**Background**

Builders of packaging machines, indexing tables and small lifting axes need a 400 W, 200 V AC servo motor of high inertia, with a holding brake and an incremental encoder. An automation supplier will sell it from stock, one to a carton. Customers swap failed motors themselves, so it must bolt on without rework and survive parcel handling.

**Goals**

- 1.3 N m continuous at 3000 rpm, 3.8 N m peak, 5000 rpm top speed.
- Rotor inertia between 0.6 and 0.8 kg cm², to suit heavy loads.
- With its supply off, the brake holds 1.3 N m. It opens on 24 V DC, less 10% at worst.
- 10,000 counts a turn, sent over a 5 V RS-485 link.
- In running, the shaft bears 245 N across at mid-length and 98 N along it, either way.
- Mass 1.8 kg.
- A damaged lead can be replaced without disturbing the bearings.

**Constraints**

- Mounting face: 60 mm square, pilot 50 h7 and 3 mm high, four 4.5 mm holes on a 70 mm circle for M4 screws.
- Shaft: 14 h6, 30 mm long from the mounting face, with a keyway 5 mm wide and 25 mm long, open at the tip, 11 mm from floor to far side, and an M5 end thread.
- At most 170 mm long behind the mounting face. Cable covers may rise to 50 mm from the axis on one side; flexible leads are not counted.
- The drive gives 2.6 A continuous and 7.8 A peak.
- Air up to 40 °C. IP65, except at the shaft exit and the plugs.
- 30,000 a year.

The maker has casting, moulding, press, machining, sheet-metal, winding and electronics shops, and the usual suppliers of extrusions, forgings, powder parts, springs, magnets, bearings and coatings.

The designer's answer:

**Torque inside a 60 mm square**

400 W at 3000 rpm is 400 / 314 = 1.27 N m, so the shaft can be driven directly. The mounting face decides the body. Four M4 heads stand 24.75 mm from both centre planes, and a driver must reach them from behind. I hollow the corners to shoulders 19.5 mm from the axis and bore the frame to 55 mm, which leaves 2.5 mm of wall at the flats.

Twelve slots and eight poles suit that diameter. A closed stator ring would have to be wound by a needle through slot openings of about 2 mm, with a lane left free for it. I split the ring into twelve teeth instead and wind each in the open: 52 turns of 0.56 mm wire, four coils in series to a phase. Each tooth is 94 sheets of 0.5 mm electrical steel, stamped and interlocked in the die, so the stack is 47 mm. The price is twelve seams. Vee tongues locate them, a laser welds them, and the frame is shrunk round the ring. Moulded PBT insulators and class F liners separate wire from steel, a ring-shaped board joins the coils, and epoxy is poured round the ends to carry heat outward.

At the drive's 2.6 A and 7.8 A I estimate 1.35 and 3.86 N m warm. The peak margin is thin and must be tested. Hot copper loses 3 × 2.6² × 1.76 Ω × 1.33 = 47 W. I expect a frame near 90 °C and a winding near 105 °C in 40 °C air, also to be tested. Such a frame burns a hand at a touch, and lagging would trap the heat it has to shed. A yellow hot-surface sign, 20 mm wide, therefore sticks to the frame's flank, and the manual, not yet written, must ask for a guard and for cooling before a swap.

On the rotor, straight magnet arcs would need staggered rows to suppress cogging. Two bought neodymium rings, 31.1 mm outside, can be magnetised with a continuous skew. Twelve slots and eight poles repeat 24 times a turn, so the skew is 360 / 24 = 15 degrees. The core swells with heat inside the rings, so the adhesive is an elastic silicone, 0.1 mm thick. Peak torque shears it by only 3.8 N m / (2π × 13.05² × 47 mm³) = 0.08 MPa. A 0.15 mm glass-fibre wrap leaves 0.3 mm of running gap.

**Inertia without length**

Magnets, core, shaft and brake parts give about 0.43 kg cm², well short. A steel sleeve that still passed the 32 mm stator bore would have to be some 44 mm long to add the missing 0.29, and the motor would outgrow 170 mm. Inertia rises with the fourth power of diameter, so I put a disc, 52.5 mm across and 5 mm thick, ahead of the stator. It adds the same 0.29 and weighs 74 g. Nothing behind it is wider than the bore, so the rotor still goes in and out whole from the front. The disc's rim and bore are turned in one chucking, and it is pressed on with up to 0.05 mm of interference; its share of peak torque is 0.29 / 0.72 × 3.8 = 1.5 N m. Even 0.02 mm grips with some 17 N m at a friction of 0.1.

The C45 shaft is turned and ground. A 6202 carries it in front and a 6001 behind, 115.5 mm apart. With 245 N acting 25 mm ahead of the front bearing's middle, that bearing takes 245 × 140.5 / 115.5 = 298 N and the rear one 53 N, both under a tenth of their static ratings. In running, 120 + 98 N of thrust load the rear one with an equivalent 360 N, for some 16,000 h at 3000 rpm. Bending at the 14.4 mm grinding relief is about 20 MPa, or 60 at a notch factor of 3, against C45's fatigue strength of some 250. The rear bearing locates the shaft, since brake and encoder sit beside it. Two nested wave washers push the front one back with 120 N, against the 98 N pull that would lift the rear bearing off its floor.

**A brake with a tenth of a millimetre to move**

Six springs press an armature on a friction disc, and the disc on a fixed plate. Each spring gives 27 N, or 162 N in all. If the lining's friction falls from 0.4 to 0.28, one rubbing face at 17.45 mm radius would hold only 0.79 N m. Two faces hold 1.58 N m, and 2.26 N m at 0.4. The disc slides on a splined hub, which leaves about 0.7 degrees of play at standstill.

The coil has 67 Ω and draws 24 / 67 = 0.36 A. Its pull falls quickly with distance, so the air gap is 0.12 mm. Three spacers set it, less disc and armature. Spacers and armature are held to ±0.01 mm and the disc to ±0.03 mm, so the gap stays between 0.07 and 0.17 mm. I estimate that a coil at 130 °C on 21.6 V pulls in from 0.24 mm.

Plate and armature are stamped from DC01 and ground, the spacers cold-headed and ground. The yoke is pressed from iron powder, which forms its coil room directly, and the hub is sintered with its spline. The friction disc is press-moulded lining, faced to thickness.

**Reading the angle behind a magnet coil**

A magnetic sensor at the shaft's end would sit some 24 mm behind a coil that switches with every stop. I choose light: a glass disc of 2500 lines, read four times a line, gives 10,000 counts. The lamp stands in a moulded PPS base, and the receiver on a board that two pegs centre. The 0.15 mm gap between disc and mask would be lost in the length tolerances of base, housing and bearing, so a film sets it on each motor before the turned aluminium hub is clamped.

**Closing the body and bringing out the leads**

A die-cast frame, 84 mm long with one degree of draft, would lose 1.5 mm of its 2.5 mm wall. An extrusion has no draft, so the frame is extruded 6063. It is anodised before boring, which leaves seats and threads bare. The flange and brake housing need bosses, pockets and walls across the axis; they are die-cast A380 with turned seats. The encoder cover, both cable hoods and the wire guide are moulded in filled PBT, with draft and even walls.

O-rings close both ends of the frame. Die-cut NBR gaskets, 1.2 mm thick, lie under the cover and hoods, and hard stops squeeze them to 0.9 mm. Each lead leaves through a rubber bush, with a square-flanged crimp ring shut in behind it against pull and twist. The front lead carries three phases, earth and the brake pair, and ends in a four-way and a two-way plug. The rear one carries 5 V, 0 V, the signal pair and the shield. Bearings, magnets, optics, terminals, plugs, screws and the hot-surface sign are bought.

**Order of building**

The frame is heated to 180 °C, which opens its bore by about 0.2 mm, and the stator drops in against a shoulder. The wire guide plugs the window and the resin is poured. The finished rotor is magnetised and balanced; the flange goes over its front bearing and the wound frame over the rotor. The brake slides on its spline in plain view. Rear bearing, circlip, housing and encoder follow, then the cover, with its hood and lead already on it, and last the power hood, the label and the hot-surface sign. For service, two screws open the power hood, where the front lead is soldered. Four release the encoder cover, where the rear lead unplugs. The bearings stay shut.

**Against the brief**

- Continuous and peak torque: to be tested, estimated at 1.35 and 3.86 N m.
- 5000 rpm: to be tested. I estimate 170 V between lines, against 200 V.
- Inertia: met, 0.72 kg cm², between 0.6 and 0.8.
- Holding torque: met by calculation, 1.58 N m at low friction, or 1.42 with springs a tenth weak, against 1.3. Opening at 21.6 V: to be tested.
- Counts: met, 10,000. RS-485 link: open. The model's board has no line driver, counter or 3.3 V supply yet; they must be added, then tested.
- Shaft loads: across, met by the shaft, 60 MPa against 250. The brief names no life, so the buyer must confirm 16,000 h for the bearings. Along, 120 N of preload stands against 98 N; it drops a little as the aluminium body outgrows the shaft, so it is to be tested hot, and stiffer washers fitted if less than 98 N is left.
- Mass: missed. The parts add to about 1.95 kg; the long stack and large brake cost the difference. A shorter stack would lose the peak torque, so before release the buyer must accept 1.95 kg, or brake and housing must be worked out afresh for less weight.
- Mounting face and shaft: met. The pilot is held between 49.975 and 50 mm; holes, shaft, keyway and thread have the brief's sizes.
- Length: met, 154.5 mm of 170. Height from the axis: met, 42.6 mm of 50.
- IP65, parcel handling and running in 40 °C air: to be tested. The carton is still to be drawn.
- Lead replacement: met, though the front lead needs a soldering iron.
- 30,000 a year: not shown. The processes suit it, but a shift of 2000 h a year leaves 4 minutes a motor; cycle times must be worked out and line output is to be tested.

Known weak spots: the brake opens in an estimated 30 ms, which the drive must wait for. The shaft exit has no lip seal. The winding has no temperature sensor, so the drive guards it from its current: the manual must have it set to 2.6 A r.m.s. and to at most 2 s at 7.8 A. At standstill one phase can take two thirds of the peak's 9 × 47 = 423 W, which warms its 56 g of copper by 13 K a second. Two seconds lift it from 105 to about 131 °C, under the 155 °C of class F. Air above 40 °C or a smothered frame still goes unseen; a thermistor on the winding must be added, or the buyer asked to accept the risk. The model's brake and housing are still the heavy ones.

design.py (build123d, millimetres) builds the pieces and their assembly, and ends with product, the parts list, where each made piece names the folder of its shop programs. Its other words: bodies: what moves as one, the first standing still; joins: how the copies of a body hold; joints: a tree, each at 0 in the pose drawn; after: joints that move first; flexible: thin and springy; stops: copies that meet at the end of a range; springs: their two ends; cables: drawn only; order: each copy with the way it comes from, and how far; show: about six seconds of the product at work; stands: false if it is held, hung or bolted down; mounted: what a wall, door or bench holds; yearly: how many are made in a year; spec: the ratings, loads, sizes and flows of such a product; drives: what moves each axis; tolerances: datums, sizes and fits that matter, by piece. Part 1 of 3:

FILE: design.py
"""400 W, 200 V AC servo motor, 60 mm frame, high inertia, with holding brake and incremental encoder."""

import functools
import math

from build123d import *


# Round pieces are built about z, which runs to the rear; y is up. A name that ends in _AT is a distance behind the mounting face.

# Body
SIDE = 60
SHOULDER = 19.5  # from the axis to the flank of each corner recess
RECESS_R = 6.5
SHOULDER_R = 2
FRAME_AT = 7.5
HOUSING_AT = 91.5
COVER_AT = 130.5
END_AT = 154.5
TIE_R = 31.25  # circle of the M3 screws that hold flange and housing to the frame
TIE_ANGLE = 122
TIE_HOLE = 3.2
TIE_THREAD = 7.5
BORE = 55
SPIGOT = BORE - 0.03
SPIGOT_LONG = 4
LEAD_IN = 0.5
STOCK = 0.5  # on the machined faces of castings
CAST_R = 0.8
GASKET = 1.2  # 50 Shore A, under both hoods and the cover
GASKET_SET = 0.9
GASKET_WEB = 3
STOP_COLLAR = 4.6  # round a screw, through the gasket, to set its squeeze
STOP_HOLE = STOP_COLLAR + 0.1

# Front flange: 50 h7 pilot, four M4 holes on PCD 70
PLATE = 6.5
PLATE_R = 5
PLATE_DRAFT = 1.5
PILOT = 49.99
PILOT_BAND = [-0.015, 0.01]
PILOT_HIGH = 3
MOUNT_PCD = 70
MOUNT_HOLE = 4.5
MOUNT_SINK = 5
SEAL_SEAT = 28.5  # stays empty in the version without an oil seal
SEAL_SEAT_AT = 1
SHAFT_GAP = 18
NOTCH = 6.5
NOTCH_DEEP = 3.5
CORE_DRAFT = 3

# Frame
RIB_FIRST = 11.8
RIB_PITCH = 0.6
RIB_COUNT = 9
RIB_DEEP = 0.07
RAW_BORE = 54.2  # stays as the stator's shoulder
FRONT_SEAT = 5
ORING_CORD = 1
ORING_CHAMFER = 1.45  # the O-ring lies in this corner
WINDOW = (16, 6.6)  # for the wire guide, under the power hood
WINDOW_AT = 85.3
WINDOW_R = 2.5
HOOD_THREAD = (4, 0.7)  # depth, and drilled beyond it; blind, so that no water follows the screws
EARTH_X = 11.4
EARTH_AT = 85.5

# Bearings 6202 and 6001: bore, outside, width, inner ring's outside. The rear one locates the shaft, next to brake and encoder; the front one floats
FRONT_BEARING = (15, 35, 11, 21.4)
REAR_BEARING = (12, 28, 8, 17.1)
WAVE_WASHER = (29, 34.6, 0.4, 1.6)  # bore, outside, sheet, working height
WAVE_WASHERS = 2  # nested; their 120 N keep the rear bearing on its floor against the rated thrust of 98 N
WASHER_AT = 2.5
FRONT_BEARING_AT = WASHER_AT + WAVE_WASHER[3] + (WAVE_WASHERS - 1) * WAVE_WASHER[2]
FRONT_BEARING_END = FRONT_BEARING_AT + FRONT_BEARING[2]
BOSS_END = FRONT_BEARING_END - 0.5
WALL_AT = 121.5  # the rear bearing's outer ring lies between the brake yoke's back and the housing's floor
CIRCLIP_AT = WALL_AT + REAR_BEARING[2]
CIRCLIP_GROOVE = (11.5, 1.1)  # DIN 471, 12 x 1

# Stator: 12 slots, 52 turns of 0.56 wire a tooth; warm, 1.4 N m at 2.6 A and 3.9 N m at 7.8 A
TEETH = 12
SHEET = 0.5
SHEETS = 94
STACK = SHEET * SHEETS
STACK_AT = 29
STACK_END = STACK_AT + STACK
INTERLOCK = (1.2, 0.25)  # half-sheared pegs, which the die presses into the next sheet: diameter, height
INTERLOCK_GRIP = 0.02
STATOR = BORE + 0.09  # the frame is shrunk on, and still grips when 80 K warm
STATOR_BORE = 32
YOKE_Y = 24.4
TOOTH = 4.6
TOOTH_INTERLOCKS = [(0, 17.7), (0, 22.8)]
SHOE_Y = 17
SHOE_SLOPE = 55
SHOE_LONG = 1.2
SHOE_ANGLE = 11.5
TONGUE = (0.6, 0.3)  # a vee of 90 degrees, which centres itself in the next tooth's groove: height, tip radius
TONGUE_ON = 26.2
TONGUE_PLAY = 0.03
WELD_GROOVE = 0.3  # keeps the seam between two teeth under the frame's seat
PEG_Y = 25.5
PEG_HOLE = 1.5  # square, so that the peg also keeps the insulator from turning
PEG_PLAY = 0.1
PEG_LONG = 2
LINER = 0.2
LINER_OVERHANG = 2  # past each end of the stack, along the insulator
LINER_LIP = 2.1
COIL_Y = (SHOE_Y + 0.1, YOKE_Y - LINER)
SADDLE_R = 0.8
SADDLE_HIGH = LINER_OVERHANG + SADDLE_R
OUTER_CHEEK = (12.4, 1, 7)  # width, thickness, height
INNER_CHEEK_HIGH = 4.7
INSULATOR_R = 26.9
INSULATOR_FOOT = 1
PIN = (1, 8)
PIN_X = 2.75
PIN_BOSS = (2.8, 4)
MOULD_DRAFT = 0.75
MOULD_R = 0.4
WINDING_BOARD = (34, 54, 1.2)
WINDING_BOARD_AT = STACK_END + OUTER_CHEEK[2]
PIN_HOLE = 1.2
POST = 1  # square
PHASE_POSTS = {"U": -5.5, "V": 0, "W": 5.5}  # they lie on the board's pads and rise into the power hood
PHASE_POST = (20.3, 17)  # foot above the axis, length
POST_AT = WINDING_BOARD_AT + WINDING_BOARD[2] + POST / 2
POTTING_BORE = STATOR_BORE + 0.2
POTTING_FRONT = OUTER_CHEEK[2]
POTTING_REAR = 10  # covers the board, its pins and the posts' feet

# Rotor: two ring magnets on a laminated core, magnetised as one with 8 poles and 15 degrees of skew; 0.7 kg cm2
MAGNETS = 2
MAGNET = (26.1, 31.1, STACK / MAGNETS)  # bore, outside, length
MAGNET_BOND = 0.2  # play for the elastic adhesive
CORE = MAGNET[0] - MAGNET_BOND
CORE_SEAT = 17
CORE_TAB = (2.9, 7.2)  # width, tip
CORE_SLOT = (3, 7.1)  # width, floor
CORE_INTERLOCK_R = 10.7
WRAP = 0.15
INERTIA_DISC = (19, 52.5, 5)  # bore, outside, length; ahead of the stator, so that the rotor goes in and comes out whole
INERTIA_AT = FRONT_BEARING_END + 0.5
INERTIA_END = INERTIA_AT + INERTIA_DISC[2]
DISC_PRESS = 0.05  # in an H7 bore; the fit alone carries the disc's share of the peak torque
DISC_EDGE = 0.3

# Shaft: 14 h6 x 30 with a 5 mm keyway and an M5 end thread
SHAFT_END = 14
SHAFT_OUT = 30
KEYWAY = (5, 25, 4)  # width, length, floor above the axis
END_THREAD = 10
END_SINK = 6
COLLAR = 21
BOND = 0.03  # play for retaining compound
BEARING_PRESS = 0.01
HUB_SEAT = 14
STUB = 6
STUB_AT = 131.7
SHAFT_TAIL = 140.5
TAIL_CENTRE = 3
RELIEF = (1.5, 0.3)  # for the grinding wheel

# Brake: 162 N on two faces at 17.5 mm hold 2.3 N m at the lining's friction of 0.4, and 1.6 N m at 0.28; 24 V, 0.36 A opens it
HUB_AT = 86.5
HUB_LONG = 8.8  # ends 0.5 short of the armature
HUB_COLLAR = (28, 4)  # the rotor's rear balancing plane; it passes the stator's bore
HUB_LEAD_IN = 0.3
KEY = (4, 8, 2.5, 1.8)  # DIN 6885 A: width and height, length, depth in the shaft and in the hub
KEY_AT = 91
SPLINE = (12, 3, 11, 12.5)  # teeth, their width, root and tip radius
SPLINE_PLAY = 0.15
SPLINE_LEAD_IN = 0.6  # on the teeth of hub and disc
PUNCH_LAND = 0.2  # at the foot of a sintered chamfer
BRAKE_PLATE = (30, 51.2, 1.8)  # bore, outside, thickness
BRAKE_PLATE_AT = 90.5
FRICTION_DISC = (38.6, 3.5)
LINING = (31.2, 0.2)  # bore of the rubbing rings, and how far they stand above the web
FRICTION_AT = BRAKE_PLATE_AT + BRAKE_PLATE[2]
ARMATURE = (16, 50.8, 3.75)
ARMATURE_AT = FRICTION_AT + FRICTION_DISC[1]
AIR_GAP = 0.12  # spacer less disc and armature, within 0.05; at 21.6 V the coil, 130 C hot, pulls in from 0.24
GROUND_BAND = 0.01  # plus or minus, on spacer and armature
FACED_BAND = 0.03  # on the disc
YOKE = (15, 51)
YOKE_AT = ARMATURE_AT + ARMATURE[2] + AIR_GAP
YOKE_LONG = WALL_AT - YOKE_AT
YOKE_RECESS = (22, 0.8)  # clears the rear bearing's inner ring
COIL_ROOM = (12.8, 19.3, 18)  # inner and outer radius, depth
POLE_R = 22.2  # springs and screws stand in the outer pole
SPACER = (2.7, 5, YOKE_AT - FRICTION_AT)
SPACER_ANGLE = 30
PLATE_THREAD = 6
YOKE_SCREW_ANGLE = 75
YOKE_THREAD = 6
SPRINGS = 6
SPRING = (0.7, 4, 9, 13.7)  # wire, outside, active coils, free length
SPRING_POCKET = (4.3, 10)
LEAD_SLOT = 5
LEAD_Y = 24.2
BOBBIN_LONG = COIL_ROOM[2] - 0.3
BOBBIN_WALL = 0.8
BRAKE_COIL_R = 19

# Brake housing
HOUSING_LONG = COVER_AT - HOUSING_AT
REAR_INSET = 0.5  # what the draft takes off each side
WALL = 3
YOKE_SEAT = (YOKE[1] + 0.15, 2.5)
SPIGOT_NOTCH = (9, 1.5)  # for the brake's leads: width, depth
ENCODER_SEAT = 22
ENCODER_AT = 131.5
ENCODER_SCREW_R = 19.5
ENCODER_SCREW_ANGLE = 30
COVER_SCREW_R = 28.5
COVER_SCREW_ANGLE = 60
SMALL_THREAD = 6.5

# Encoder: 2500 lines on a 26 mm glass disc, built and tested as a kit
BASE = (13, 46, 1.5, 1.2)  # bore, outside, wall, floor
BASE_WINDOW = (16, 4.5, 3.5)  # for the hex key and the gap film: width, middle, sill
BOARD_PEG = (1.5, 20.8, (195, 345))  # hole, radius, angles
TRACK_R = 11
LAMP = (4.7, 4, 1.1)  # TO-46: diameter, can, lens
LAMP_FLANGE = (5.4, 0.4, 1)  # diameter, thickness, tab
LAMP_SEAT = 2.6  # above the base's underside
LAMP_LEAD = (0.45, 1.27, 15.5)  # wire, half pitch, radius at which it rises
LAMP_HOLE = 0.8
MASK = (4, 0.5)
RECEIVER = (5, 0.9)
BOARD = 1.6
ENCODER_BOARD_AT = 142.3
OPTICAL_GAP = 0.15  # between disc and mask; set with a film before the hub's screw is tightened
CODE_DISC = (10, 26, 1)
CODE_DISC_AT = ENCODER_BOARD_AT - RECEIVER[1] - MASK[1] - OPTICAL_GAP - CODE_DISC[2]
ENCODER_HUB_AT = 132.5
ENCODER_HUB = (14, 1.1)  # barrel, and the cone that centres it in the base while the kit is off the motor
SET_SCREW = 4
SET_SCREW_AT = 136.6
SOCKET = (9.5, 4.1, 4.25)  # JST GH, 5 ways, side entry
SOCKET_Y = 16
SOCKET_PITCH = 1.25

# Encoder cover
COVER_GASKET_BORE = 47.6
RING_SLOT = 7.4  # for the barrel of a lead's crimp ring
COVER_FRONT = COVER_AT + GASKET_SET
COVER_LONG = END_AT - COVER_FRONT
COVER_WALL = 2
COVER_DRAFT = 1
COVER_EDGE_R = 1.5
HEAD_NOTCH = (6.4, 5)
SHUT_OFF = 4  # lean of the notches' walls, where the mould's halves shut on each other
COLUMN = (5.3, 8.4, 3)  # well, outside, floor
COVER_WINDOW = (RING_SLOT, 8, 14)  # width, length, place
COVER_STOP = (0.95, 6.4, 14.4)  # two walls under the crimp ring: thickness, front, rear
COVER_BOSS = (4, 1.7)
LABEL = (19, 25, 0.1)
LABEL_AT = 141.5
LABEL_Y = -2
HOT_SIGN = (20, 17.3, 0.1)  # a triangle, on the frame's flank between the bands of ribs
HOT_SIGN_AT = 49.5

# Hoods, built with z up and y to the rear
CABLE = 6.4
SLEEVE = (7.6, 22)  # heat-shrunk over the end of each jacket
HOOD_WALL = 1.8
HOOD_EDGE_R = 0.5
BUSH_HOLE = 8
BUSH = (8.3, 2, 9.2, 1)  # shank, its length, flange, its thickness
CRIMP_RING = (7.2, 2.5, 9.2, 0.5)  # barrel, length, square flange, its thickness; the flange is shut in against pull, push and twist
RING_PLAY = 0.05
POWER_HOOD = (35, 30.5, 11.7)
POWER_HOOD_AT = 64
POWER_EAVE = 5.3
POWER_ROOF = (29, 0.6, 23)  # width, front and rear edge
POWER_CABLE_Z = 5.1
POWER_SCREW = (13.5, 11, 5.8)  # x, y, seat
POWER_NOTCH = 5.6
POWER_LAND = 7.4  # of the gasket round each screw
POWER_RIB = (26.3, 1.2)  # place and width; it seals on the frame, ahead of the housing's seam
POWER_SEAL_END = POWER_RIB[0] + POWER_RIB[1] / 2
ENCODER_HOOD = (26, 22, 10)
ENCODER_HOOD_AT = COVER_FRONT
ENCODER_EAVE = 5
ENCODER_ROOF = 21
ENCODER_BROW = 2.2
ENCODER_SLOPE = 30
ENCODER_CABLE_Y = 9
ENCODER_CABLE_Z = ENCODER_BROW + ENCODER_CABLE_Y * math.tan(math.radians(ENCODER_SLOPE))
ENCODER_HOOD_SCREW = (7.9, 11, 5.7)
ENCODER_WELL = 4.2
ENCODER_FLOOR = 1.3
GUIDE_PLATE = 1.2
GUIDE_PLUG = 1.8
GUIDE_FORK = (1.8, 10.3)  # thickness, height
GUIDE_FENCE = (1, 5.5)  # parts the phase posts from the earth screw and from the brake's posts: thickness, height
GUIDE_SLOT = (5, 1.4, 87)  # for the brake's leads, behind the resin's level: length, width, place
GUIDE_WING = (14.3, 80.6)  # carries the brake's posts: side, front
BRAKE_POST_PLACES = [(10.4, 83.3), (12.8, 86.9)]
BRAKE_POST = (8, 0.8, 2.2)  # length, plastic under it, grip

PLUG_PITCH = 4.14  # Mini-Universal Mate-N-Lok
PLUG_LONG = 23.7

TAP_DRILL = {2.5: 2.05, 3: 2.5, 5: 4.2}
DRILL_PAST = {2.5: 1.4, 3: 1.5, 5: 2.5}
BOTTOM = (Align.CENTER, Align.CENTER, Align.MIN)
TOP = (Align.CENTER, Align.CENTER, Align.MAX)
OVER = (180, 0, 0)


def tan(angle):
    return math.tan(math.radians(angle))


def polar(radius, angle):
    return radius * math.cos(math.radians(angle)), radius * math.sin(math.radians(angle))


def around(radius, count, first):
    return [polar(radius, first + 360 / count * k) for k in range(count)]


TIES = around(TIE_R, 4, TIE_ANGLE)
MOUNTS = around(MOUNT_PCD / 2, 4, 45)
SPACERS = around(POLE_R, 3, SPACER_ANGLE)
SPRING_PLACES = around(POLE_R, SPRINGS, 0)
YOKE_SCREWS = around(POLE_R, 3, YOKE_SCREW_ANGLE)
ENCODER_SCREWS = around(ENCODER_SCREW_R, 3, ENCODER_SCREW_ANGLE)
COVER_SCREWS = around(COVER_SCREW_R, 4, COVER_SCREW_ANGLE)
COVER_WELLS = around(COVER_SCREW_R, 4, 180 - COVER_SCREW_ANGLE)


def outline(points, plane=Plane.XY):
    """A sketch through corners (u, v) or (u, v, radius)."""
    with BuildSketch() as sketch:
        with BuildLine():
            Polyline(*[p[:2] for p in points], close=True)
        make_face()
        for u, v, *radius in points:
            if radius:
                fillet(sketch.vertices().sort_by_distance((u, v, 0))[0], radius[0])
    face = sketch.face()
    return plane * (face if face.normal_at().Z > 0 else -face)


def half_section(points):
    """A sketch to revolve, through corners (radius, z)."""
    return outline(points, Plane.XZ)


def body_section(inset=0.0):
    """The square with four hollowed corners that frame, housing and cover share."""
    half, shoulder = SIDE / 2 - inset, SHOULDER - inset
    edge = max(SHOULDER_R - inset, CAST_R)
    quarter = [(half, shoulder, edge), (shoulder, shoulder, RECESS_R + inset), (shoulder, half, edge)]
    return outline([(c * x - s * y, s * x + c * y, r) for c, s in ((1, 0), (0, 1), (-1, 0), (0, -1)) for x, y, r in quarter])


def tapped_hole(d, depth, past=None):
    """A blind thread below z = 0, with the rest of its drilled hole."""
    core, drilled = TAP_DRILL[d] / 2, depth + (past or DRILL_PAST[d])
    with BuildPart() as hole:
        revolve(half_section([(0, 0), (d / 2, 0), (d / 2, -depth), (core, -depth), (core, -drilled), (0, -drilled - core / tan(70))]))
    return hole.part


def ring(bore, outside, long, edge=0.0):
    with BuildPart() as part:
        with BuildSketch():
            Circle(outside / 2)
            Circle(bore / 2, mode=Mode.SUBTRACT)
        extrude(amount=long)
        if edge:
            chamfer(part.edges().filter_by(GeomType.CIRCLE), edge)
    return part.part


# ---------------------------------------------------------------- Flange, frame and housing

# Turned faces, as (radius, z) in the order in which they are cut
FLANGE_SPIGOT = [(SPIGOT / 2 - LEAD_IN, FRAME_AT + SPIGOT_LONG), (SPIGOT / 2, FRAME_AT + SPIGOT_LONG - LEAD_IN), (SPIGOT / 2, FRAME_AT), (37, FRAME_AT)]
FLANGE_SEAT = [(FRONT_BEARING[1] / 2 + LEAD_IN, BOSS_END), (FRONT_BEARING[1] / 2, BOSS_END - LEAD_IN), (FRONT_BEARING[1] / 2, WASHER_AT), (SHAFT_GAP / 2 - STOCK, WASHER_AT)]
FLANGE_FACE = [(PILOT / 2 - 0.4, -PILOT_HIGH), (PILOT / 2, -PILOT_HIGH + 0.4), (PILOT / 2, 0), (42, 0)]
FLANGE_RECESS = [(SEAL_SEAT / 2 + 0.2, -PILOT_HIGH), (SEAL_SEAT / 2, -PILOT_HIGH + 0.2), (SEAL_SEAT / 2, SEAL_SEAT_AT), (SHAFT_GAP / 2, SEAL_SEAT_AT), (SHAFT_GAP / 2, WASHER_AT)]


def head_notches(wide):
    """Room for the heads of the four tie screws, open to the outside."""
    x, y = TIES[0]
    with BuildSketch() as notches:
        with PolarLocations(0, 4):
            with Locations((x, y + wide / 2)):
                SlotCenterToCenter(wide, wide, rotation=90)
    return notches.sketch


@functools.cache
def flange_casting():
    rear, spigot_end, floor = FRAME_AT + STOCK, FRAME_AT + SPIGOT_LONG, WASHER_AT + STOCK
    with BuildPart() as casting:
        with BuildSketch(Plane.XY.offset(PLATE)):
            RectangleRounded(SIDE, SIDE, PLATE_R)
        extrude(amount=-PLATE - STOCK, taper=PLATE_DRAFT)
        extrude(Pos(0, 0, PLATE) * body_section(0.05), rear - PLATE, taper=PLATE_DRAFT)
        # Pilot, spigot and bearing boss
        revolve(half_section([(0, -PILOT_HIGH), (PILOT / 2 + 0.35, -PILOT_HIGH), (PILOT / 2 + STOCK, -STOCK, CAST_R), (BORE / 2, -STOCK), (BORE / 2, 0), (0, 0)]))
        revolve(half_section([(0, FRAME_AT), (SIDE / 2 - 0.5, FRAME_AT), (SIDE / 2 - 0.5, rear), (SPIGOT / 2 + STOCK, rear, CAST_R), (SPIGOT / 2 + 0.3, spigot_end), (0, spigot_end)]))
        Cylinder(21.5, BOSS_END, align=BOTTOM)
        # Cored from the rear, for even walls
        revolve(half_section([(21.4, 2.5, CAST_R), (24.2, 2.5, CAST_R), (25.2, BOSS_END + 1), (20.4, BOSS_END + 1)]), mode=Mode.SUBTRACT)
        revolve(half_section([(0, -PILOT_HIGH), (13.9, -PILOT_HIGH), (13.6, SEAL_SEAT_AT - STOCK, CAST_R), (8.5, SEAL_SEAT_AT - STOCK), (8.7, floor),
                              (16.6, floor, CAST_R), (17.25, BOSS_END), (0, BOSS_END)]), mode=Mode.SUBTRACT)
        for notch in head_notches(NOTCH).faces():
            core = extrude(Pos(0, 0, NOTCH_DEEP) * notch, -NOTCH_DEEP - STOCK, taper=-CORE_DRAFT, mode=Mode.PRIVATE)
            add(core.fillet(LEAD_IN, core.edges().group_by(Axis.Z)[-1]), mode=Mode.SUBTRACT)
    return casting.part


def make_front_flange():
    with BuildPart() as flange:
        add(flange_casting())
        revolve(half_section([*FLANGE_SPIGOT, (37, FRAME_AT + SPIGOT_LONG)]), mode=Mode.SUBTRACT)
        revolve(half_section([*FLANGE_SEAT, (FLANGE_SEAT[-1][0], BOSS_END)]), mode=Mode.SUBTRACT)
        revolve(half_section([*FLANGE_FACE, (42, -PILOT_HIGH)]), mode=Mode.SUBTRACT)
        revolve(half_section([*FLANGE_RECESS, (0, WASHER_AT), (0, -PILOT_HIGH)]), mode=Mode.SUBTRACT)
        with Locations(*[Location((x, y, 0), OVER) for x, y in MOUNTS]):
            CounterSinkHole(MOUNT_HOLE / 2, MOUNT_SINK / 2, counter_sink_angle=90)
        with Locations(*TIES):
            Hole(TIE_HOLE / 2)
    return flange.part


FRAME_LONG = HOUSING_AT - FRAME_AT
FRAME_BORE = [(BORE / 2 + ORING_CHAMFER, FRAME_LONG), (BORE / 2, FRAME_LONG - ORING_CHAMFER), (BORE / 2, STACK_AT - FRAME_AT), (RAW_BORE / 2, STACK_AT - FRAME_AT),
              (RAW_BORE / 2, FRONT_SEAT + 1.5), (BORE / 2, FRONT_SEAT), (BORE / 2, ORING_CHAMFER), (BORE / 2 + ORING_CHAMFER, 0)]
HOOD_THREADS = [(side * POWER_SCREW[0], POWER_HOOD_AT + POWER_SCREW[1] - FRAME_AT) for side in (-1, 1)]
EARTH_THREAD = (EARTH_X, EARTH_AT - FRAME_AT)


def frame_section():
    """The extruded section, with two bands of fine ribs on each side."""
    with BuildSketch() as section:
        add(body_section())
        groove = outline([(SIDE / 2, -RIB_PITCH / 2), (SIDE / 2, RIB_PITCH / 2), (SIDE / 2 - RIB_DEEP, 0)])
        with PolarLocations(0, 2):
            with Locations(*[(0, side * (RIB_FIRST + k * RIB_PITCH)) for side in (-1, 1) for k in range(RIB_COUNT)]):
                add(groove, mode=Mode.SUBTRACT)
        Circle(RAW_BORE / 2, mode=Mode.SUBTRACT)
    return section.sketch


def make_frame():
    with BuildPart() as frame:
        extrude(frame_section(), FRAME_LONG, dir=(0, 0, 1))
        revolve(half_section([*FRAME_BORE, (0, 0), (0, FRAME_LONG)]), mode=Mode.SUBTRACT)
        with Locations(*[Location((x, y, z), turn) for x, y in TIES for z, turn in ((0, OVER), (FRAME_LONG, (0, 0, 0)))]):
            add(tapped_hole(3, TIE_THREAD), mode=Mode.SUBTRACT)
        with BuildSketch(Plane.XZ.offset(-SIDE / 2)):
            with Locations((0, WINDOW_AT - FRAME_AT)):
                RectangleRounded(*WINDOW, WINDOW_R)
            with Locations(EARTH_THREAD):
                Circle(3 / 2)
        extrude(amount=SIDE / 4, mode=Mode.SUBTRACT)
        with Locations(*[Location((x, SIDE / 2, z), (-90, 0, 0)) for x, z in HOOD_THREADS]):
            add(tapped_hole(2.5, *HOOD_THREAD), mode=Mode.SUBTRACT)
    return frame.part


FLOOR = WALL_AT - HOUSING_AT
BEARING_FLOOR = FLOOR + REAR_BEARING[2]
BOSS_TOP = ENCODER_AT - HOUSING_AT
HOUSING_SPIGOT = [(SPIGOT / 2 - 0.4, -SPIGOT_LONG), (SPIGOT / 2, -SPIGOT_LONG + 0.4), (SPIGOT / 2, 0), (37, 0)]
HOUSING_SEATS = [(YOKE_SEAT[0] / 2, FLOOR - YOKE_SEAT[1] - LEAD_IN), (YOKE_SEAT[0] / 2, FLOOR),
                 (REAR_BEARING[1] / 2 + LEAD_IN, FLOOR), (REAR_BEARING[1] / 2, FLOOR + LEAD_IN), (REAR_BEARING[1] / 2, BEARING_FLOOR),
                 (ENCODER_SEAT / 2, BEARING_FLOOR), (ENCODER_SEAT / 2, BOSS_TOP - 0.3)]
HOUSING_RIM = [(37, HOUSING_LONG), (24, HOUSING_LONG)]
HOUSING_BOSS = [(24, BOSS_TOP), (ENCODER_SEAT / 2 + LEAD_IN, BOSS_TOP), (ENCODER_SEAT / 2, BOSS_TOP - LEAD_IN)]


@functools.cache
def housing_casting():
    rear, top, pocket = HOUSING_LONG + STOCK, BOSS_TOP + STOCK, FLOOR + WALL
    with BuildPart() as casting:
        loft([Pos(0, 0, -STOCK) * body_section(), Pos(0, 0, rear) * body_section(REAR_INSET)], ruled=True)
        revolve(half_section([(0, -SPIGOT_LONG), (SPIGOT / 2 + 0.3, -SPIGOT_LONG), (SPIGOT / 2 + STOCK, -STOCK, CAST_R), (SIDE / 2 - 0.5, -STOCK), (SIDE / 2 - 0.5, 0), (0, 0)]))
        # Cored from the rear round the bearing boss and its three screw bosses
        with BuildSketch(Plane.XY.offset(pocket)) as foot:
            Circle(17.8)
            with PolarLocations(ENCODER_SCREW_R - 2, 3, ENCODER_SCREW_ANGLE):
                SlotCenterToCenter(4, 6.4)
            fillet(foot.vertices().filter_by(lambda v: math.hypot(v.X, v.Y) < 17.9), 2 * CAST_R)
        boss = extrude(amount=top - pocket + 1, taper=CORE_DRAFT, mode=Mode.PRIVATE)
        with Locations((0, 0, rear)):
            Cylinder(BASE[1] / 2, top - rear, align=BOTTOM)
        # A lug at each cover screw carries the gasket past it
        with BuildSketch(Plane.XY.offset(pocket)) as room:
            Circle(25.6)
            with Locations(*COVER_SCREWS):
                Circle(COLUMN[1] / 2, mode=Mode.SUBTRACT)
            fillet(room.vertices(), 2 * CAST_R)
        core = extrude(amount=top - pocket + STOCK, taper=-CORE_DRAFT, mode=Mode.PRIVATE) - boss
        add(core.fillet(0.6, core.edges().group_by(Axis.Z)[0]), mode=Mode.SUBTRACT)
        # Room for the brake and the rear bearing
        revolve(half_section([(0, -SPIGOT_LONG), (26.35, -SPIGOT_LONG), (25.8, FLOOR - 3.1), (25.2, FLOOR - 2.3), (25.1, FLOOR - STOCK, CAST_R), (13.7, FLOOR - STOCK),
                              (13.2, BEARING_FLOOR - STOCK, CAST_R), (10.4, BEARING_FLOOR - STOCK), (10.7, top), (0, top)]), mode=Mode.SUBTRACT)
        with BuildSketch(Plane.XY.offset(-SPIGOT_LONG)):
            with Locations((0, BORE / 2)):
                Rectangle(SPIGOT_NOTCH[0], SPIGOT_NOTCH[0] / 2)
        extrude(amount=SPIGOT_NOTCH[1], taper=CORE_DRAFT, mode=Mode.SUBTRACT)
    return casting.part


def make_brake_housing():
    top = BOSS_TOP + STOCK
    with BuildPart() as housing:
        add(housing_casting())
        revolve(half_section([*HOUSING_SPIGOT, (37, -SPIGOT_LONG)]), mode=Mode.SUBTRACT)
        revolve(half_section([*HOUSING_SEATS, (0, HOUSING_SEATS[-1][1]), (0, HOUSING_SEATS[0][1])]), mode=Mode.SUBTRACT)
        revolve(half_section([*HOUSING_RIM, *HOUSING_BOSS, (0, HOUSING_BOSS[-1][1]), (0, top), (37, top)]), mode=Mode.SUBTRACT)
        with Locations(*TIES):
            Hole(TIE_HOLE / 2)
        with Locations(*[(x, y, FLOOR) for x, y in YOKE_SCREWS]):
            Cylinder(TIE_HOLE / 2, WALL, align=BOTTOM, mode=Mode.SUBTRACT)
        with Locations(*[(x, y, BOSS_TOP) for x, y in ENCODER_SCREWS], *[(x, y, HOUSING_LONG) for x, y in COVER_SCREWS]):
            add(tapped_hole(2.5, SMALL_THREAD), mode=Mode.SUBTRACT)
    return housing.part


# ---------------------------------------------------------------- Stator

HALF_PITCH = 180 / TEETH
PINS = [(-PIN_X, PEG_Y), (PIN_X, PEG_Y)]


def mirrored(side):
    """A sketch through these corners and their mirror images across x = 0."""
    return outline([*side, *[(-x, *rest) for x, *rest in reversed(side)]])


def along_shoe(long, lift=0.0):
    """A point down the slope of the tooth's shoe, lift above it."""
    (x, y), (u, v) = polar(long, SHOE_SLOPE - 90), polar(lift, SHOE_SLOPE)
    return TOOTH / 2 + x + u, SHOE_Y + y + v


def interlocked(blank, places):
    """A sheet with a peg above and a pit below at each place."""
    d, high = INTERLOCK
    with BuildPart() as sheet:
        add(blank)
        with Locations(*places):
            Cylinder(d / 2, high, align=BOTTOM, mode=Mode.SUBTRACT)
            with Locations((0, 0, SHEET)):
                Cylinder((d + INTERLOCK_GRIP) / 2, high, align=BOTTOM)
    return sheet.part


def tongue(angle, play=0.0):
    """The vee on the seam that lies at this angle round the axis."""
    high, tip = TONGUE[0] + play, TONGUE[1]
    return Rot(0, 0, angle) * outline([(TONGUE_ON, high, tip), (TONGUE_ON - high, 0), (TONGUE_ON, -high), (TONGUE_ON + high, 0)])


def stator_blank():
    with BuildPart() as blank:
        with BuildSketch():
            add(mirrored([polar(SIDE / 2, 90 - HALF_PITCH), (YOKE_Y * tan(HALF_PITCH), YOKE_Y), (TOOTH / 2, YOKE_Y, 2 * LINER), (TOOTH / 2, SHOE_Y, 2 * LINER),
                          (*along_shoe(SHOE_LONG), 0.3), polar(STATOR_BORE / 2 - 1, 90 - SHOE_ANGLE)]))
            Circle(STATOR / 2, mode=Mode.INTERSECT)
            Circle(STATOR_BORE / 2, mode=Mode.SUBTRACT)
            add(tongue(90 + HALF_PITCH))
            add(tongue(90 - HALF_PITCH, TONGUE_PLAY), mode=Mode.SUBTRACT)
            with Locations(*[polar(STATOR / 2, 90 + side * HALF_PITCH) for side in (-1, 1)]):
                Circle(WELD_GROOVE, mode=Mode.SUBTRACT)
            with Locations((0, PEG_Y)):
                RectangleRounded(PEG_HOLE, PEG_HOLE, SHEET / 2, mode=Mode.SUBTRACT)
        extrude(amount=SHEET)
    return blank.part


def make_stator_lamination():
    return interlocked(stator_blank(), TOOTH_INTERLOCKS)


def slot_middle(y, short=0.0):
    """A point of the plane between two teeth, or short of it by this thickness."""
    return y * tan(HALF_PITCH) - short / math.cos(math.radians(HALF_PITCH)), y


WING_END = SHOE_Y - 0.7
LINER_BACK = [slot_middle(WING_END), slot_middle(YOKE_Y), (TOOTH / 2, YOKE_Y, 2 * LINER), (TOOTH / 2, SHOE_Y, 2 * LINER), along_shoe(LINER_LIP)]


def make_slot_liner():
    """Lies on yoke, tooth and shoe; its wing is folded over the wound coil and parts the phases."""
    x = TOOTH / 2 + LINER
    with BuildPart() as liner:
        extrude(outline([*LINER_BACK, along_shoe(LINER_LIP, LINER), (x, SHOE_Y + LINER * tan(SHOE_SLOPE / 2), LINER), (x, COIL_Y[1], LINER),
                         slot_middle(COIL_Y[1], LINER), slot_middle(WING_END, LINER)]), STACK / 2 + LINER_OVERHANG, both=True)
    return liner.part


@functools.cache
def make_insulator():
    """As wide as the tooth, so that the liners run on along it."""
    (wide, thick, high), half, shoe = OUTER_CHEEK, TOOTH / 2, along_shoe(SHOE_LONG / 2)
    with BuildPart() as insulator:
        with BuildSketch() as foot:
            with Locations((0, YOKE_Y)):
                Rectangle(wide, INSULATOR_R, align=(Align.CENTER, Align.MIN))
            Circle(INSULATOR_R, mode=Mode.INTERSECT)
        extrude(amount=INSULATOR_FOOT)
        # The saddle leads the wire round the tooth's corners
        extrude(outline([(-half, 0), (half, 0), (half, SADDLE_HIGH, SADDLE_R), (-half, SADDLE_HIGH, SADDLE_R)], Plane.XZ.offset(-YOKE_Y - thick / 2)), YOKE_Y + thick / 2 - SHOE_Y)
        with BuildSketch():
            with Locations((0, YOKE_Y + thick / 2)):
                Rectangle(wide, thick)
        extrude(amount=high, taper=MOULD_DRAFT)
        with BuildSketch():
            add(mirrored([(shoe[0], STATOR_BORE / 2 - 1), shoe, (half - 0.15, COIL_Y[0])]))
            Circle(POTTING_BORE / 2, mode=Mode.SUBTRACT)
        extrude(amount=INNER_CHEEK_HIGH, taper=MOULD_DRAFT)
        with BuildSketch():
            with Locations(*PINS):
                Circle(PIN_BOSS[0] / 2)
            add(foot.sketch, mode=Mode.INTERSECT)
        extrude(amount=PIN_BOSS[1], taper=MOULD_DRAFT)
        with Locations(*PINS):
            with Locations((0, 0, PIN_BOSS[1])):
                Box(PIN_BOSS[0] - 0.2, 2 * PIN_BOSS[0], PIN_BOSS[1], align=BOTTOM, mode=Mode.SUBTRACT)  # lets the wire out to its pin
            with Locations((0, 0, INSULATOR_FOOT)):
                Cylinder((PIN[0] - 0.01) / 2, PIN_BOSS[1], align=BOTTOM, mode=Mode.SUBTRACT)
        with BuildSketch():
            with Locations((0, PEG_Y)):
                RectangleRounded(PEG_HOLE - PEG_PLAY, PEG_HOLE - PEG_PLAY, MOULD_R)
        extrude(amount=-PEG_LONG, taper=CORE_DRAFT)
        with Locations(*TOOTH_INTERLOCKS):
            Cylinder(INTERLOCK[0] / 2 + 0.1, INTERLOCK[1] + 0.1, align=BOTTOM, mode=Mode.SUBTRACT)
    return insulator.part


def coil_turn(y, build):
    """The outline of the winding at the height y of the tooth, build away from saddle and liners."""
    with BuildSketch(Plane.XZ.offset(-y)) as turn:
        RectangleRounded(TOOTH + 2 * (LINER + build), STACK + 2 * (SADDLE_HIGH + build), SADDLE_R + build)
    return turn.sketch


@functools.cache
def make_coil():
    tail = STACK / 2 + PIN_BOSS[1]
    with BuildPart() as coil:
        loft([coil_turn(y, slot_middle(y, LINER)[0] - TOOTH / 2 - LINER) for y in COIL_Y])
        extrude(coil_turn(COIL_Y[1], 0), COIL_Y[1] - COIL_Y[0], mode=Mode.SUBTRACT)
        # Start and finish, each wrapped round its pin
        with Locations(*[(x, y, tail) for x, y in PINS]):
            Cylinder(1.05, 1.2, align=BOTTOM)
            with Locations(Location((0, 0, 0.6), (90, 0, 0))):
                Cylinder(0.28, PEG_Y - COIL_Y[1] + 0.3, align=BOTTOM)
            Cylinder(PIN[0] / 2, 1.2, align=BOTTOM, mode=Mode.SUBTRACT)
    return coil.part


def make_terminal_pin():
    with BuildPart() as pin:
        Cylinder(PIN[0] / 2, PIN[1], align=BOTTOM)
    return pin.part


def square_post(long):
    with BuildPart() as post:
        Box(POST, POST, long, align=BOTTOM)
    return post.part


def make_winding_board():
    with BuildPart() as board:
        add(ring(*WINDING_BOARD))
        with PolarLocations(0, TEETH):
            with Locations(*PINS):
                Hole(PIN_HOLE / 2)
    return board.part


def potting(outside, long, inserts):
    """Epoxy round the end turns, from the stack's face on; what runs into the slots is left out."""
    with BuildPart() as resin:
        add(ring(POTTING_BORE, outside, long))
        with BuildSketch():
            RegularPolygon(YOKE_Y, TEETH, major_radius=False, rotation=HALF_PITCH)
        extrude(amount=LINER_OVERHANG, mode=Mode.SUBTRACT)
        with PolarLocations(0, TEETH):
            for insert in inserts:
                add(insert, mode=Mode.SUBTRACT)
    return resin.solids().sort_by(SortBy.VOLUME)[-1]


def make_front_potting():
    return potting(RAW_BORE - 0.05, POTTING_FRONT, [make_insulator(), Location((0, 0, -STACK / 2), (0, 180, 0)) * make_coil()])


def make_rear_potting():
    pins = [Pos(x, y, INSULATOR_FOOT) * make_terminal_pin() for x, y in PINS]
    with BuildPart() as resin:
        add(potting(BORE - 0.05, POTTING_REAR, [make_insulator(), Pos(0, 0, -STACK / 2) * make_coil(), *pins]))
        # It fills the window up to the wire guide, which shuts it
        with BuildSketch(Plane.XZ.offset(GUIDE_PLUG - SIDE / 2)):
            with Locations((0, WINDOW_AT - STACK_END)):
                RectangleRounded(WINDOW[0] - 0.05, WINDOW[1] - 0.05, WINDOW_R)
            Rectangle(SIDE, 2 * POTTING_REAR, mode=Mode.INTERSECT)
        add(extrude(amount=3, mode=Mode.PRIVATE) - Cylinder(BORE / 2 - 0.2, POTTING_REAR, align=BOTTOM, mode=Mode.PRIVATE))
        with Locations((0, 0, OUTER_CHEEK[2])):
            add(ring(*WINDING_BOARD), mode=Mode.SUBTRACT)
        with Locations(*[Location((x, PHASE_POST[0], POST_AT - STACK_END), (-90, 0, 0)) for x in PHASE_POSTS.values()]):
            add(square_post(PHASE_POST[1]), mode=Mode.SUBTRACT)
    return resin.solids().sort_by(SortBy.VOLUME)[-1]


# ---------------------------------------------------------------- Rotor

# Steps of the shaft from the tip on: diameter, start, end
SHAFT_STEPS = [(SHAFT_END, -SHAFT_OUT, 0), (FRONT_BEARING[0] + BEARING_PRESS, 0, FRONT_BEARING_END), (INERTIA_DISC[0] + DISC_PRESS, FRONT_BEARING_END, INERTIA_END),
               (COLLAR, INERTIA_END, STACK_AT), (CORE_SEAT - BOND, STACK_AT, HUB_AT), (HUB_SEAT - BOND, HUB_AT, WALL_AT),
               (REAR_BEARING[0] + BEARING_PRESS, WALL_AT, STUB_AT), (STUB - 0.01, STUB_AT, SHAFT_TAIL)]
SHAFT_CHAMFERS = [(LEAD_IN, 0), ((SHAFT_STEPS[1][0] - SHAFT_END) / 2, 0), (0.3, 0), (0, 0), (0, LEAD_IN), (0, 0.2), (0, 0.3), (0, LEAD_IN)]  # at each step's front and rear
# Diameter, start: at the shoulder of each ground seat
RELIEFS = [(d, end - RELIEF[0]) for d, _, end in SHAFT_STEPS[1:3]] + [(d, start) for d, start, _ in SHAFT_STEPS[4:]]
# Width, floor and the middles of both ends: output, rotor core, brake hub
KEYWAYS = [(KEYWAY[0], KEYWAY[2], -SHAFT_OUT - KEYWAY[0], KEYWAY[1] - SHAFT_OUT - KEYWAY[0] / 2), (*CORE_SLOT, STACK_AT - 0.2, HUB_AT),
           (KEY[0], HUB_SEAT / 2 - KEY[2], KEY_AT - (KEY[1] - KEY[0]) / 2, KEY_AT + (KEY[1] - KEY[0]) / 2)]
HUB_KEYWAY = (KEY[0] + 0.02, HUB_SEAT / 2 + KEY[3])
CORE_INTERLOCKS = around(CORE_INTERLOCK_R, 3, 90)


def shaft_profile(stock=0.0):
    """(radius, z) from tip to tail, each step with its lead-in; stock lies on the ground seats."""
    points = []
    for k, (d, start, end) in enumerate(SHAFT_STEPS):
        r = d / 2 + stock * (d != COLLAR)
        front, rear = SHAFT_CHAMFERS[k]
        points += [(r - front, start), (r, start + front)] if front else [(r, start)]
        points += [(r, end - rear), (r - rear, end)] if rear else [(r, end)]
    return [p for p, before in zip(points, [None] + points) if not before or math.dist(p, before) > 1e-6]


def make_shaft():
    with BuildPart() as shaft:
        revolve(half_section([(0, -SHAFT_OUT), *shaft_profile(), (0, SHAFT_TAIL)]))
        for d, start in RELIEFS:
            with Locations((0, 0, start)):
                add(ring(d - 2 * RELIEF[1], d + 0.2, RELIEF[0]), mode=Mode.SUBTRACT)
        with Locations((0, 0, CIRCLIP_AT)):
            add(ring(CIRCLIP_GROOVE[0], HUB_SEAT, CIRCLIP_GROOVE[1]), mode=Mode.SUBTRACT)
        for wide, floor, start, end in KEYWAYS:
            with BuildSketch(Plane.XZ.offset(-floor)):
                with Locations((0, (start + end) / 2)):
                    SlotCenterToCenter(end - start, wide, rotation=90)
            extrude(amount=-COLLAR / 2, mode=Mode.SUBTRACT)
        with Locations(Location((0, 0, -SHAFT_OUT), OVER)):
            add(tapped_hole(5, END_THREAD), mode=Mode.SUBTRACT)
            Cone(0, END_SINK / 2, END_SINK / 2, align=TOP, mode=Mode.SUBTRACT)
        with Locations((0, 0, SHAFT_TAIL)):
            Cone(0, TAIL_CENTRE / 2, TAIL_CENTRE / 2, align=TOP, mode=Mode.SUBTRACT)
    return shaft.part


def rotor_blank():
    with BuildPart() as blank:
        with BuildSketch():
            Circle(CORE / 2)
            Circle(CORE_SEAT / 2, mode=Mode.SUBTRACT)
            with Locations((0, CORE_TAB[1])):
                Rectangle(CORE_TAB[0], 2, align=(Align.CENTER, Align.MIN))
        extrude(amount=SHEET)
    return blank.part


def make_rotor_lamination():
    return interlocked(rotor_blank(), CORE_INTERLOCKS)


def make_magnet():
    return ring(*MAGNET, edge=LEAD_IN)


def make_rotor_wrap():
    return ring(MAGNET[1], MAGNET[1] + 2 * WRAP, STACK)


def hub_keyway():
    with BuildSketch() as keyway:
        Rectangle(*HUB_KEYWAY[::-1], align=(Align.MIN, Align.CENTER))
    return keyway.sketch


def make_inertia_disc():
    """Its rim is the rotor's front balancing plane."""
    return ring(*INERTIA_DISC, edge=DISC_EDGE)


# ---------------------------------------------------------------- Brake


def spline(play=0.0):
    count, wide, root, tip = SPLINE
    with BuildSketch() as teeth:
        Circle(root + play)
        with PolarLocations(root, count):
            Rectangle(2 * (tip - root + play), wide + play)
        fillet(teeth.vertices(), 0.3)
    return teeth.sketch


HUB_TOOTH_END = [(HUB_COLLAR[0] / 2, HUB_LONG), (SPLINE[3] - PUNCH_LAND - SPLINE_LEAD_IN, HUB_LONG), (SPLINE[3] - PUNCH_LAND, HUB_LONG - SPLINE_LEAD_IN), (HUB_COLLAR[0] / 2, HUB_LONG - SPLINE_LEAD_IN)]


def make_brake_hub():
    with BuildPart() as hub:
        extrude(spline(), HUB_LONG)
        Cylinder(HUB_COLLAR[0] / 2, HUB_COLLAR[1], align=BOTTOM)
        revolve(half_section(HUB_TOOTH_END), mode=Mode.SUBTRACT)
        Hole(HUB_SEAT / 2)
        chamfer(hub.edges().filter_by(GeomType.CIRCLE).filter_by(lambda edge: math.isclose(edge.radius, HUB_SEAT / 2)), HUB_LEAD_IN)
        extrude(hub_keyway(), HUB_LONG, mode=Mode.SUBTRACT)
    return hub.part


def make_friction_disc(skim=0.0):
    """Only the two outer rings rub; skim is their stock for facing."""
    (outside, thick), (bore, step), tips = FRICTION_DISC, LINING, SPLINE[2] + SPLINE_PLAY
    front = [(outside / 2, -skim), (bore / 2, -skim), (bore / 2 - step - skim, step), (tips + SPLINE_LEAD_IN, step), (tips - 0.1, step + SPLINE_LEAD_IN + 0.1)]
    with BuildPart() as disc:
        revolve(half_section([*front, *[(r, thick - z) for r, z in reversed(front)]]))
        extrude(spline(SPLINE_PLAY), thick, mode=Mode.SUBTRACT)
    return disc.part


def lead_notch():
    with BuildSketch() as notch:
        with Locations((0, LEAD_Y + LEAD_SLOT / 2)):
            SlotCenterToCenter(LEAD_SLOT, LEAD_SLOT, rotation=90)
    return notch.sketch


def make_brake_plate():
    bore, outside, thick = BRAKE_PLATE
    with BuildPart() as plate:
        with BuildSketch() as flat:
            Circle(outside / 2)
            add(lead_notch(), mode=Mode.SUBTRACT)
            fillet(flat.vertices().filter_by(lambda v: math.hypot(v.X, v.Y) > outside / 2 - 0.01 and v.Y > 1), 0.8)
            Circle(bore / 2, mode=Mode.SUBTRACT)
            with Locations(*SPACERS):
                Circle(SPACER[0] / 2, mode=Mode.SUBTRACT)
        extrude(amount=thick)
    return plate.part


def make_armature():
    bore, outside, thick = ARMATURE
    with BuildPart() as armature:
        with BuildSketch() as flat:
            Circle(outside / 2)
            with Locations((0, -1)):
                add(lead_notch(), mode=Mode.SUBTRACT)
            with PolarLocations(POLE_R + 2, 3, SPACER_ANGLE):
                SlotCenterToCenter(4, SPACER[1] + 0.2, mode=Mode.SUBTRACT)  # slides on the spacers, which take its torque
            fillet(flat.vertices().filter_by(lambda v: math.hypot(v.X, v.Y) > outside / 2 - 0.01 and abs(v.Y) > 1), 1)
            Circle(bore / 2, mode=Mode.SUBTRACT)
        extrude(amount=thick)
    return armature.part


def coil_room():
    with BuildSketch() as room:
        Circle(COIL_ROOM[1])
        Rectangle(LEAD_SLOT, YOKE[1] / 2 + 1, align=(Align.CENTER, Align.MIN))
        Circle(COIL_ROOM[0], mode=Mode.SUBTRACT)
    return room.sketch


def yoke_back(stock=0.0):
    """(radius, z) from the bore out: the recess, and the lead-in for the housing's seat; stock lies on the ground face."""
    (recess, deep), land = YOKE_RECESS, YOKE[1] / 2 - PUNCH_LAND
    return [(YOKE[0] / 2, YOKE_LONG - deep), (recess / 2 - deep, YOKE_LONG - deep), (recess / 2 + stock, YOKE_LONG + stock), (land - LEAD_IN - stock, YOKE_LONG + stock),
            (land, YOKE_LONG - LEAD_IN), (YOKE[1] / 2, YOKE_LONG - LEAD_IN)]


def make_brake_yoke():
    with BuildPart() as yoke:
        revolve(half_section([(YOKE[0] / 2, 0), *yoke_back(), (YOKE[1] / 2, 0)]))
        extrude(coil_room(), COIL_ROOM[2], mode=Mode.SUBTRACT)
        with Locations(*SPRING_PLACES):
            Cylinder(SPRING_POCKET[0] / 2, SPRING_POCKET[1], align=BOTTOM, mode=Mode.SUBTRACT)
        with Locations(*[Location((x, y, 0), OVER) for x, y in SPACERS]):
            add(tapped_hole(2.5, PLATE_THREAD), mode=Mode.SUBTRACT)
        with Locations(*[(x, y, YOKE_LONG) for x, y in YOKE_SCREWS]):
            add(tapped_hole(3, YOKE_THREAD), mode=Mode.SUBTRACT)
    return yoke.part


BOBBIN_BORE = COIL_ROOM[0] + 0.05
BOBBIN_CORE = BOBBIN_BORE + BOBBIN_WALL + 0.2
BOBBIN_ROOT = BOBBIN_WALL + 0.4  # the cheeks thin outward, for draft


def make_brake_bobbin():
    rim = COIL_ROOM[1] - 0.1
    with BuildPart() as bobbin:
        revolve(half_section([(BOBBIN_BORE + 0.18, 0), (rim, 0), (rim, BOBBIN_WALL), (BOBBIN_CORE, BOBBIN_ROOT, MOULD_R), (BOBBIN_CORE, BOBBIN_LONG - BOBBIN_ROOT, MOULD_R),
                              (rim, BOBBIN_LONG - BOBBIN_WALL), (rim, BOBBIN_LONG), (BOBBIN_BORE, BOBBIN_LONG)]))
    return bobbin.part


def make_brake_coil():
    return ring(2 * BOBBIN_CORE, 2 * BRAKE_COIL_R, BOBBIN_LONG - 2 * BOBBIN_ROOT, edge=MOULD_R)


def make_brake_spacer():
    return ring(*SPACER)


def make_brake_spring():
    return ring(SPRING[1] - 2 * SPRING[0], SPRING[1], SPRING_POCKET[1] + AIR_GAP)


# ---------------------------------------------------------------- Encoder

BASE_HIGH = ENCODER_BOARD_AT - ENCODER_AT
BASE_SPIGOT = 1.5
HUB_FLANGE = CODE_DISC_AT - ENCODER_HUB_AT
HUB_END = HUB_FLANGE + CODE_DISC[2] - 0.2
DISC_SPIGOT = CODE_DISC[0] - 0.1  # room to centre the disc by its track, to 5 um, before the glue is cured
HUB_OUTSIDE = [(ENCODER_HUB[0] / 2 - ENCODER_HUB[1], 0), (ENCODER_HUB[0] / 2, ENCODER_HUB[1]), (ENCODER_HUB[0] / 2, HUB_FLANGE), (DISC_SPIGOT / 2, HUB_FLANGE), (DISC_SPIGOT / 2, HUB_END)]
HUB_INSIDE = [(STUB / 2 + LEAD_IN, 0), (STUB / 2, LEAD_IN), (STUB / 2, HUB_END)]
BOARD_PEGS = [polar(BOARD_PEG[1], angle) for angle in BOARD_PEG[2]]
LAMP_TAB_ANGLE = 45
LAMP_DROP = 0.9  # of the leads below the header, before they turn outward

def make_encoder_base():
    (bore, outside, wall, floor), (window, middle, sill), (flange, flange_thick, tab) = BASE, BASE_WINDOW, LAMP_FLANGE
    lean = BASE_HIGH * tan(MOULD_DRAFT)
    with BuildPart() as base:
        revolve(half_section([(bore / 2, 0), (outside / 2, 0), (outside / 2 - lean, BASE_HIGH), (outside / 2 - wall + lean, BASE_HIGH), (outside / 2 - wall, floor, MOULD_R), (bore / 2, floor)]))
        with BuildSketch(Plane.XY.offset(sill)):
            with Locations((middle, outside / 2)):
                Rectangle(window, outside / 3)
        extrude(amount=BASE_HIGH, taper=-MOULD_DRAFT, mode=Mode.SUBTRACT)
        revolve(half_section([(ENCODER_SEAT / 2 - 1.25, 0), (ENCODER_SEAT / 2 - 1.25, -BASE_SPIGOT), (ENCODER_SEAT / 2 - 0.32, -BASE_SPIGOT), (ENCODER_SEAT / 2 - 0.02, 0.3 - BASE_SPIGOT), (ENCODER_SEAT / 2 - 0.02, 0)]))
        with BuildSketch():
            with PolarLocations(ENCODER_SCREW_R + 2, 3, ENCODER_SCREW_ANGLE):
                SlotCenterToCenter(4, 5.8)
            with Locations(*[Location(polar(BOARD_PEG[1] + 2, angle), angle) for angle in BOARD_PEG[2]]):
                SlotCenterToCenter(4, BOARD_PEG[0] + 0.9)
            Circle(outside / 2 - wall / 2, mode=Mode.INTERSECT)
        extrude(amount=BASE_HIGH, taper=MOULD_DRAFT)
        with Locations(*ENCODER_SCREWS):
            Cone(1.35, 1.35 + lean, BASE_HIGH, align=BOTTOM, mode=Mode.SUBTRACT)
        # Two pegs put the board, and with it the mask, on the spigot's axis
        with Locations(*[(x, y, BASE_HIGH) for x, y in BOARD_PEGS]):
            Cylinder(BOARD_PEG[0] / 2 - 0.02, BOARD, align=BOTTOM)
        chamfer(base.edges().group_by(Axis.Z)[-1], 0.3)
        # Two jaws carry the lamp's flange; its leads pass between them, and a notch takes its tab
        with BuildSketch(Plane.XY.offset(floor)):
            with Locations((TRACK_R, 0)):
                Circle(flange / 2 + 1.05)
                Rectangle(2 * flange, 2 * LAMP_LEAD[1] + 1, mode=Mode.SUBTRACT)
        extrude(amount=LAMP_SEAT - floor + 3 * flange_thick)
        with BuildSketch(Plane.XY.offset(LAMP_SEAT)):
            with Locations(Location((TRACK_R, 0), LAMP_TAB_ANGLE)):
                Circle(flange / 2 + 0.05)
                with Locations((flange / 2, -0.4)):
                    Rectangle(flange, tab + 1)
        extrude(amount=LAMP[1], mode=Mode.SUBTRACT)
    return base.part


def make_encoder_hub():
    with BuildPart() as hub:
        revolve(half_section([*HUB_OUTSIDE, *reversed(HUB_INSIDE)]))
        with Locations(Location((0, 0, SET_SCREW_AT - ENCODER_HUB_AT), (-90, 0, 0))):
            Cylinder(3 / 2, ENCODER_HUB[0], align=BOTTOM, mode=Mode.SUBTRACT)
    return hub.part


def make_code_disc():
    return ring(*CODE_DISC)


def make_lamp():
    (d, can, lens), (flange, thick, tab), (wire, half_pitch, rise) = LAMP, LAMP_FLANGE, LAMP_LEAD
    with BuildPart() as lamp:
        revolve(half_section([(0, 0), (flange / 2, 0), (flange / 2, thick), (d / 2, thick), (d / 2, can), (d / 2 - 0.4, can), (d / 2 - 0.4, can + lens, lens - 0.1), (0, can + lens)]))
        Box(flange / 2 + tab, tab, thick, rotation=(0, 0, LAMP_TAB_ANGLE), align=(Align.MIN, Align.CENTER, Align.MIN))
        # The leads leave the header along the axis, and are formed to reach the board
        with BuildLine(Plane.XZ) as way:
            FilletPolyline((0, 0), (0, -LAMP_DROP), (rise - TRACK_R, -LAMP_DROP), (rise - TRACK_R, BASE_HIGH - LAMP_SEAT + BOARD + 0.8), radius=wire)
        with BuildSketch() as section:
            Circle(wire / 2)
        lead = sweep(section.sketch, way.wire(), mode=Mode.PRIVATE)
        with Locations((0, -half_pitch), (0, half_pitch)):
            add(lead)
    return lamp.part


def chip(side, high):
    with BuildPart() as body:
        Box(side, side, high, align=TOP)
    return body.part


def make_receiver():
    return chip(*RECEIVER)


def make_mask():
    return chip(*MASK)


def make_encoder_board():
    with BuildPart() as board:
        Cylinder(BASE[1] / 2, BOARD, align=BOTTOM)
        with Locations(*ENCODER_SCREWS):
            Hole(2.7 / 2)
        with Locations(*BOARD_PEGS):
            Hole(BOARD_PEG[0] / 2)
        with Locations(*[(LAMP_LEAD[2], side * LAMP_LEAD[1]) for side in (-1, 1)]):
            Hole(LAMP_HOLE / 2)
    return board.part


def board_plug_body(play):
    """The plug's nose, with the rib that keys it."""
    wide, deep, high = SOCKET
    with BuildPart() as nose:
        with Locations((0, 0.8 - deep / 2, high / 2 - 0.3)):
            Box(wide - 2 + play, deep + 1, high - 2 + play, align=(Align.CENTER, Align.MIN, Align.CENTER))
            with Locations((0, 0, high / 2 - 1)):
                Box(3 + play, deep + 1, 1 + play, align=(Align.CENTER, Align.MIN, Align.CENTER))
    return nose.part


def make_board_socket():
    with BuildPart() as socket:
        Box(*SOCKET, align=BOTTOM)
        add(board_plug_body(0.04), mode=Mode.SUBTRACT)
    return socket.part


def make_board_plug():
    return board_plug_body(0)


# ---------------------------------------------------------------- Cover, hoods and seals

PAD_Y = SIDE / 2 - REAR_INSET
PAD_LONG = ENCODER_HOOD[1]
COVER_BOSS_TOP = PAD_Y + GASKET_SET + ENCODER_HOOD_SCREW[2] - ENCODER_FLOOR


def cover_notch_faces():
    """Room for the heads of the housing's screws, open to top and side."""
    (x, y), r = TIES[0], HEAD_NOTCH[0] / 2
    notch = outline([(x + r, y - r, r), (x + r, SIDE / 2 + 1), (-SHOULDER - 2, SIDE / 2 + 1), (-SHOULDER - 2, y - r)])
    return [Rot(0, 0, 90 * k) * notch for k in range(4)]


def cover_notches():
    with BuildPart() as notches:
        for face in cover_notch_faces():
            extrude(face, HEAD_NOTCH[1], taper=SHUT_OFF)
    return notches.part


def cover_window():
    wide, long, place = COVER_WINDOW
    with BuildPart() as window:
        with BuildSketch(Plane.XZ.offset(-PAD_Y)):
            with Locations((0, place)):
                RectangleRounded(wide, long, 1.5)
        extrude(amount=COVER_WALL + 1, taper=COVER_DRAFT)
    return window.part


def cover_stops():
    """Two walls that rise into the hood, to the back of the crimp ring's flange."""
    thick, front, rear = COVER_STOP
    with BuildPart() as stops:
        with BuildSketch(Plane.XY.offset(-GASKET_SET)):
            with GridLocations(RING_SLOT + thick, 0, 2, 1):
                with Locations((0, (front + rear) / 2)):
                    Rectangle(thick, rear - front)
        extrude(amount=ENCODER_HOOD[2], taper=0.5)
        split(bisect_by=Plane(ENCODER_EXIT).offset(-RING_BACK - RING_PLAY), keep=Keep.BOTTOM)
    return Plane((0, PAD_Y + GASKET_SET, 0), x_dir=(-1, 0, 0), z_dir=(0, 1, 0)) * stops.part
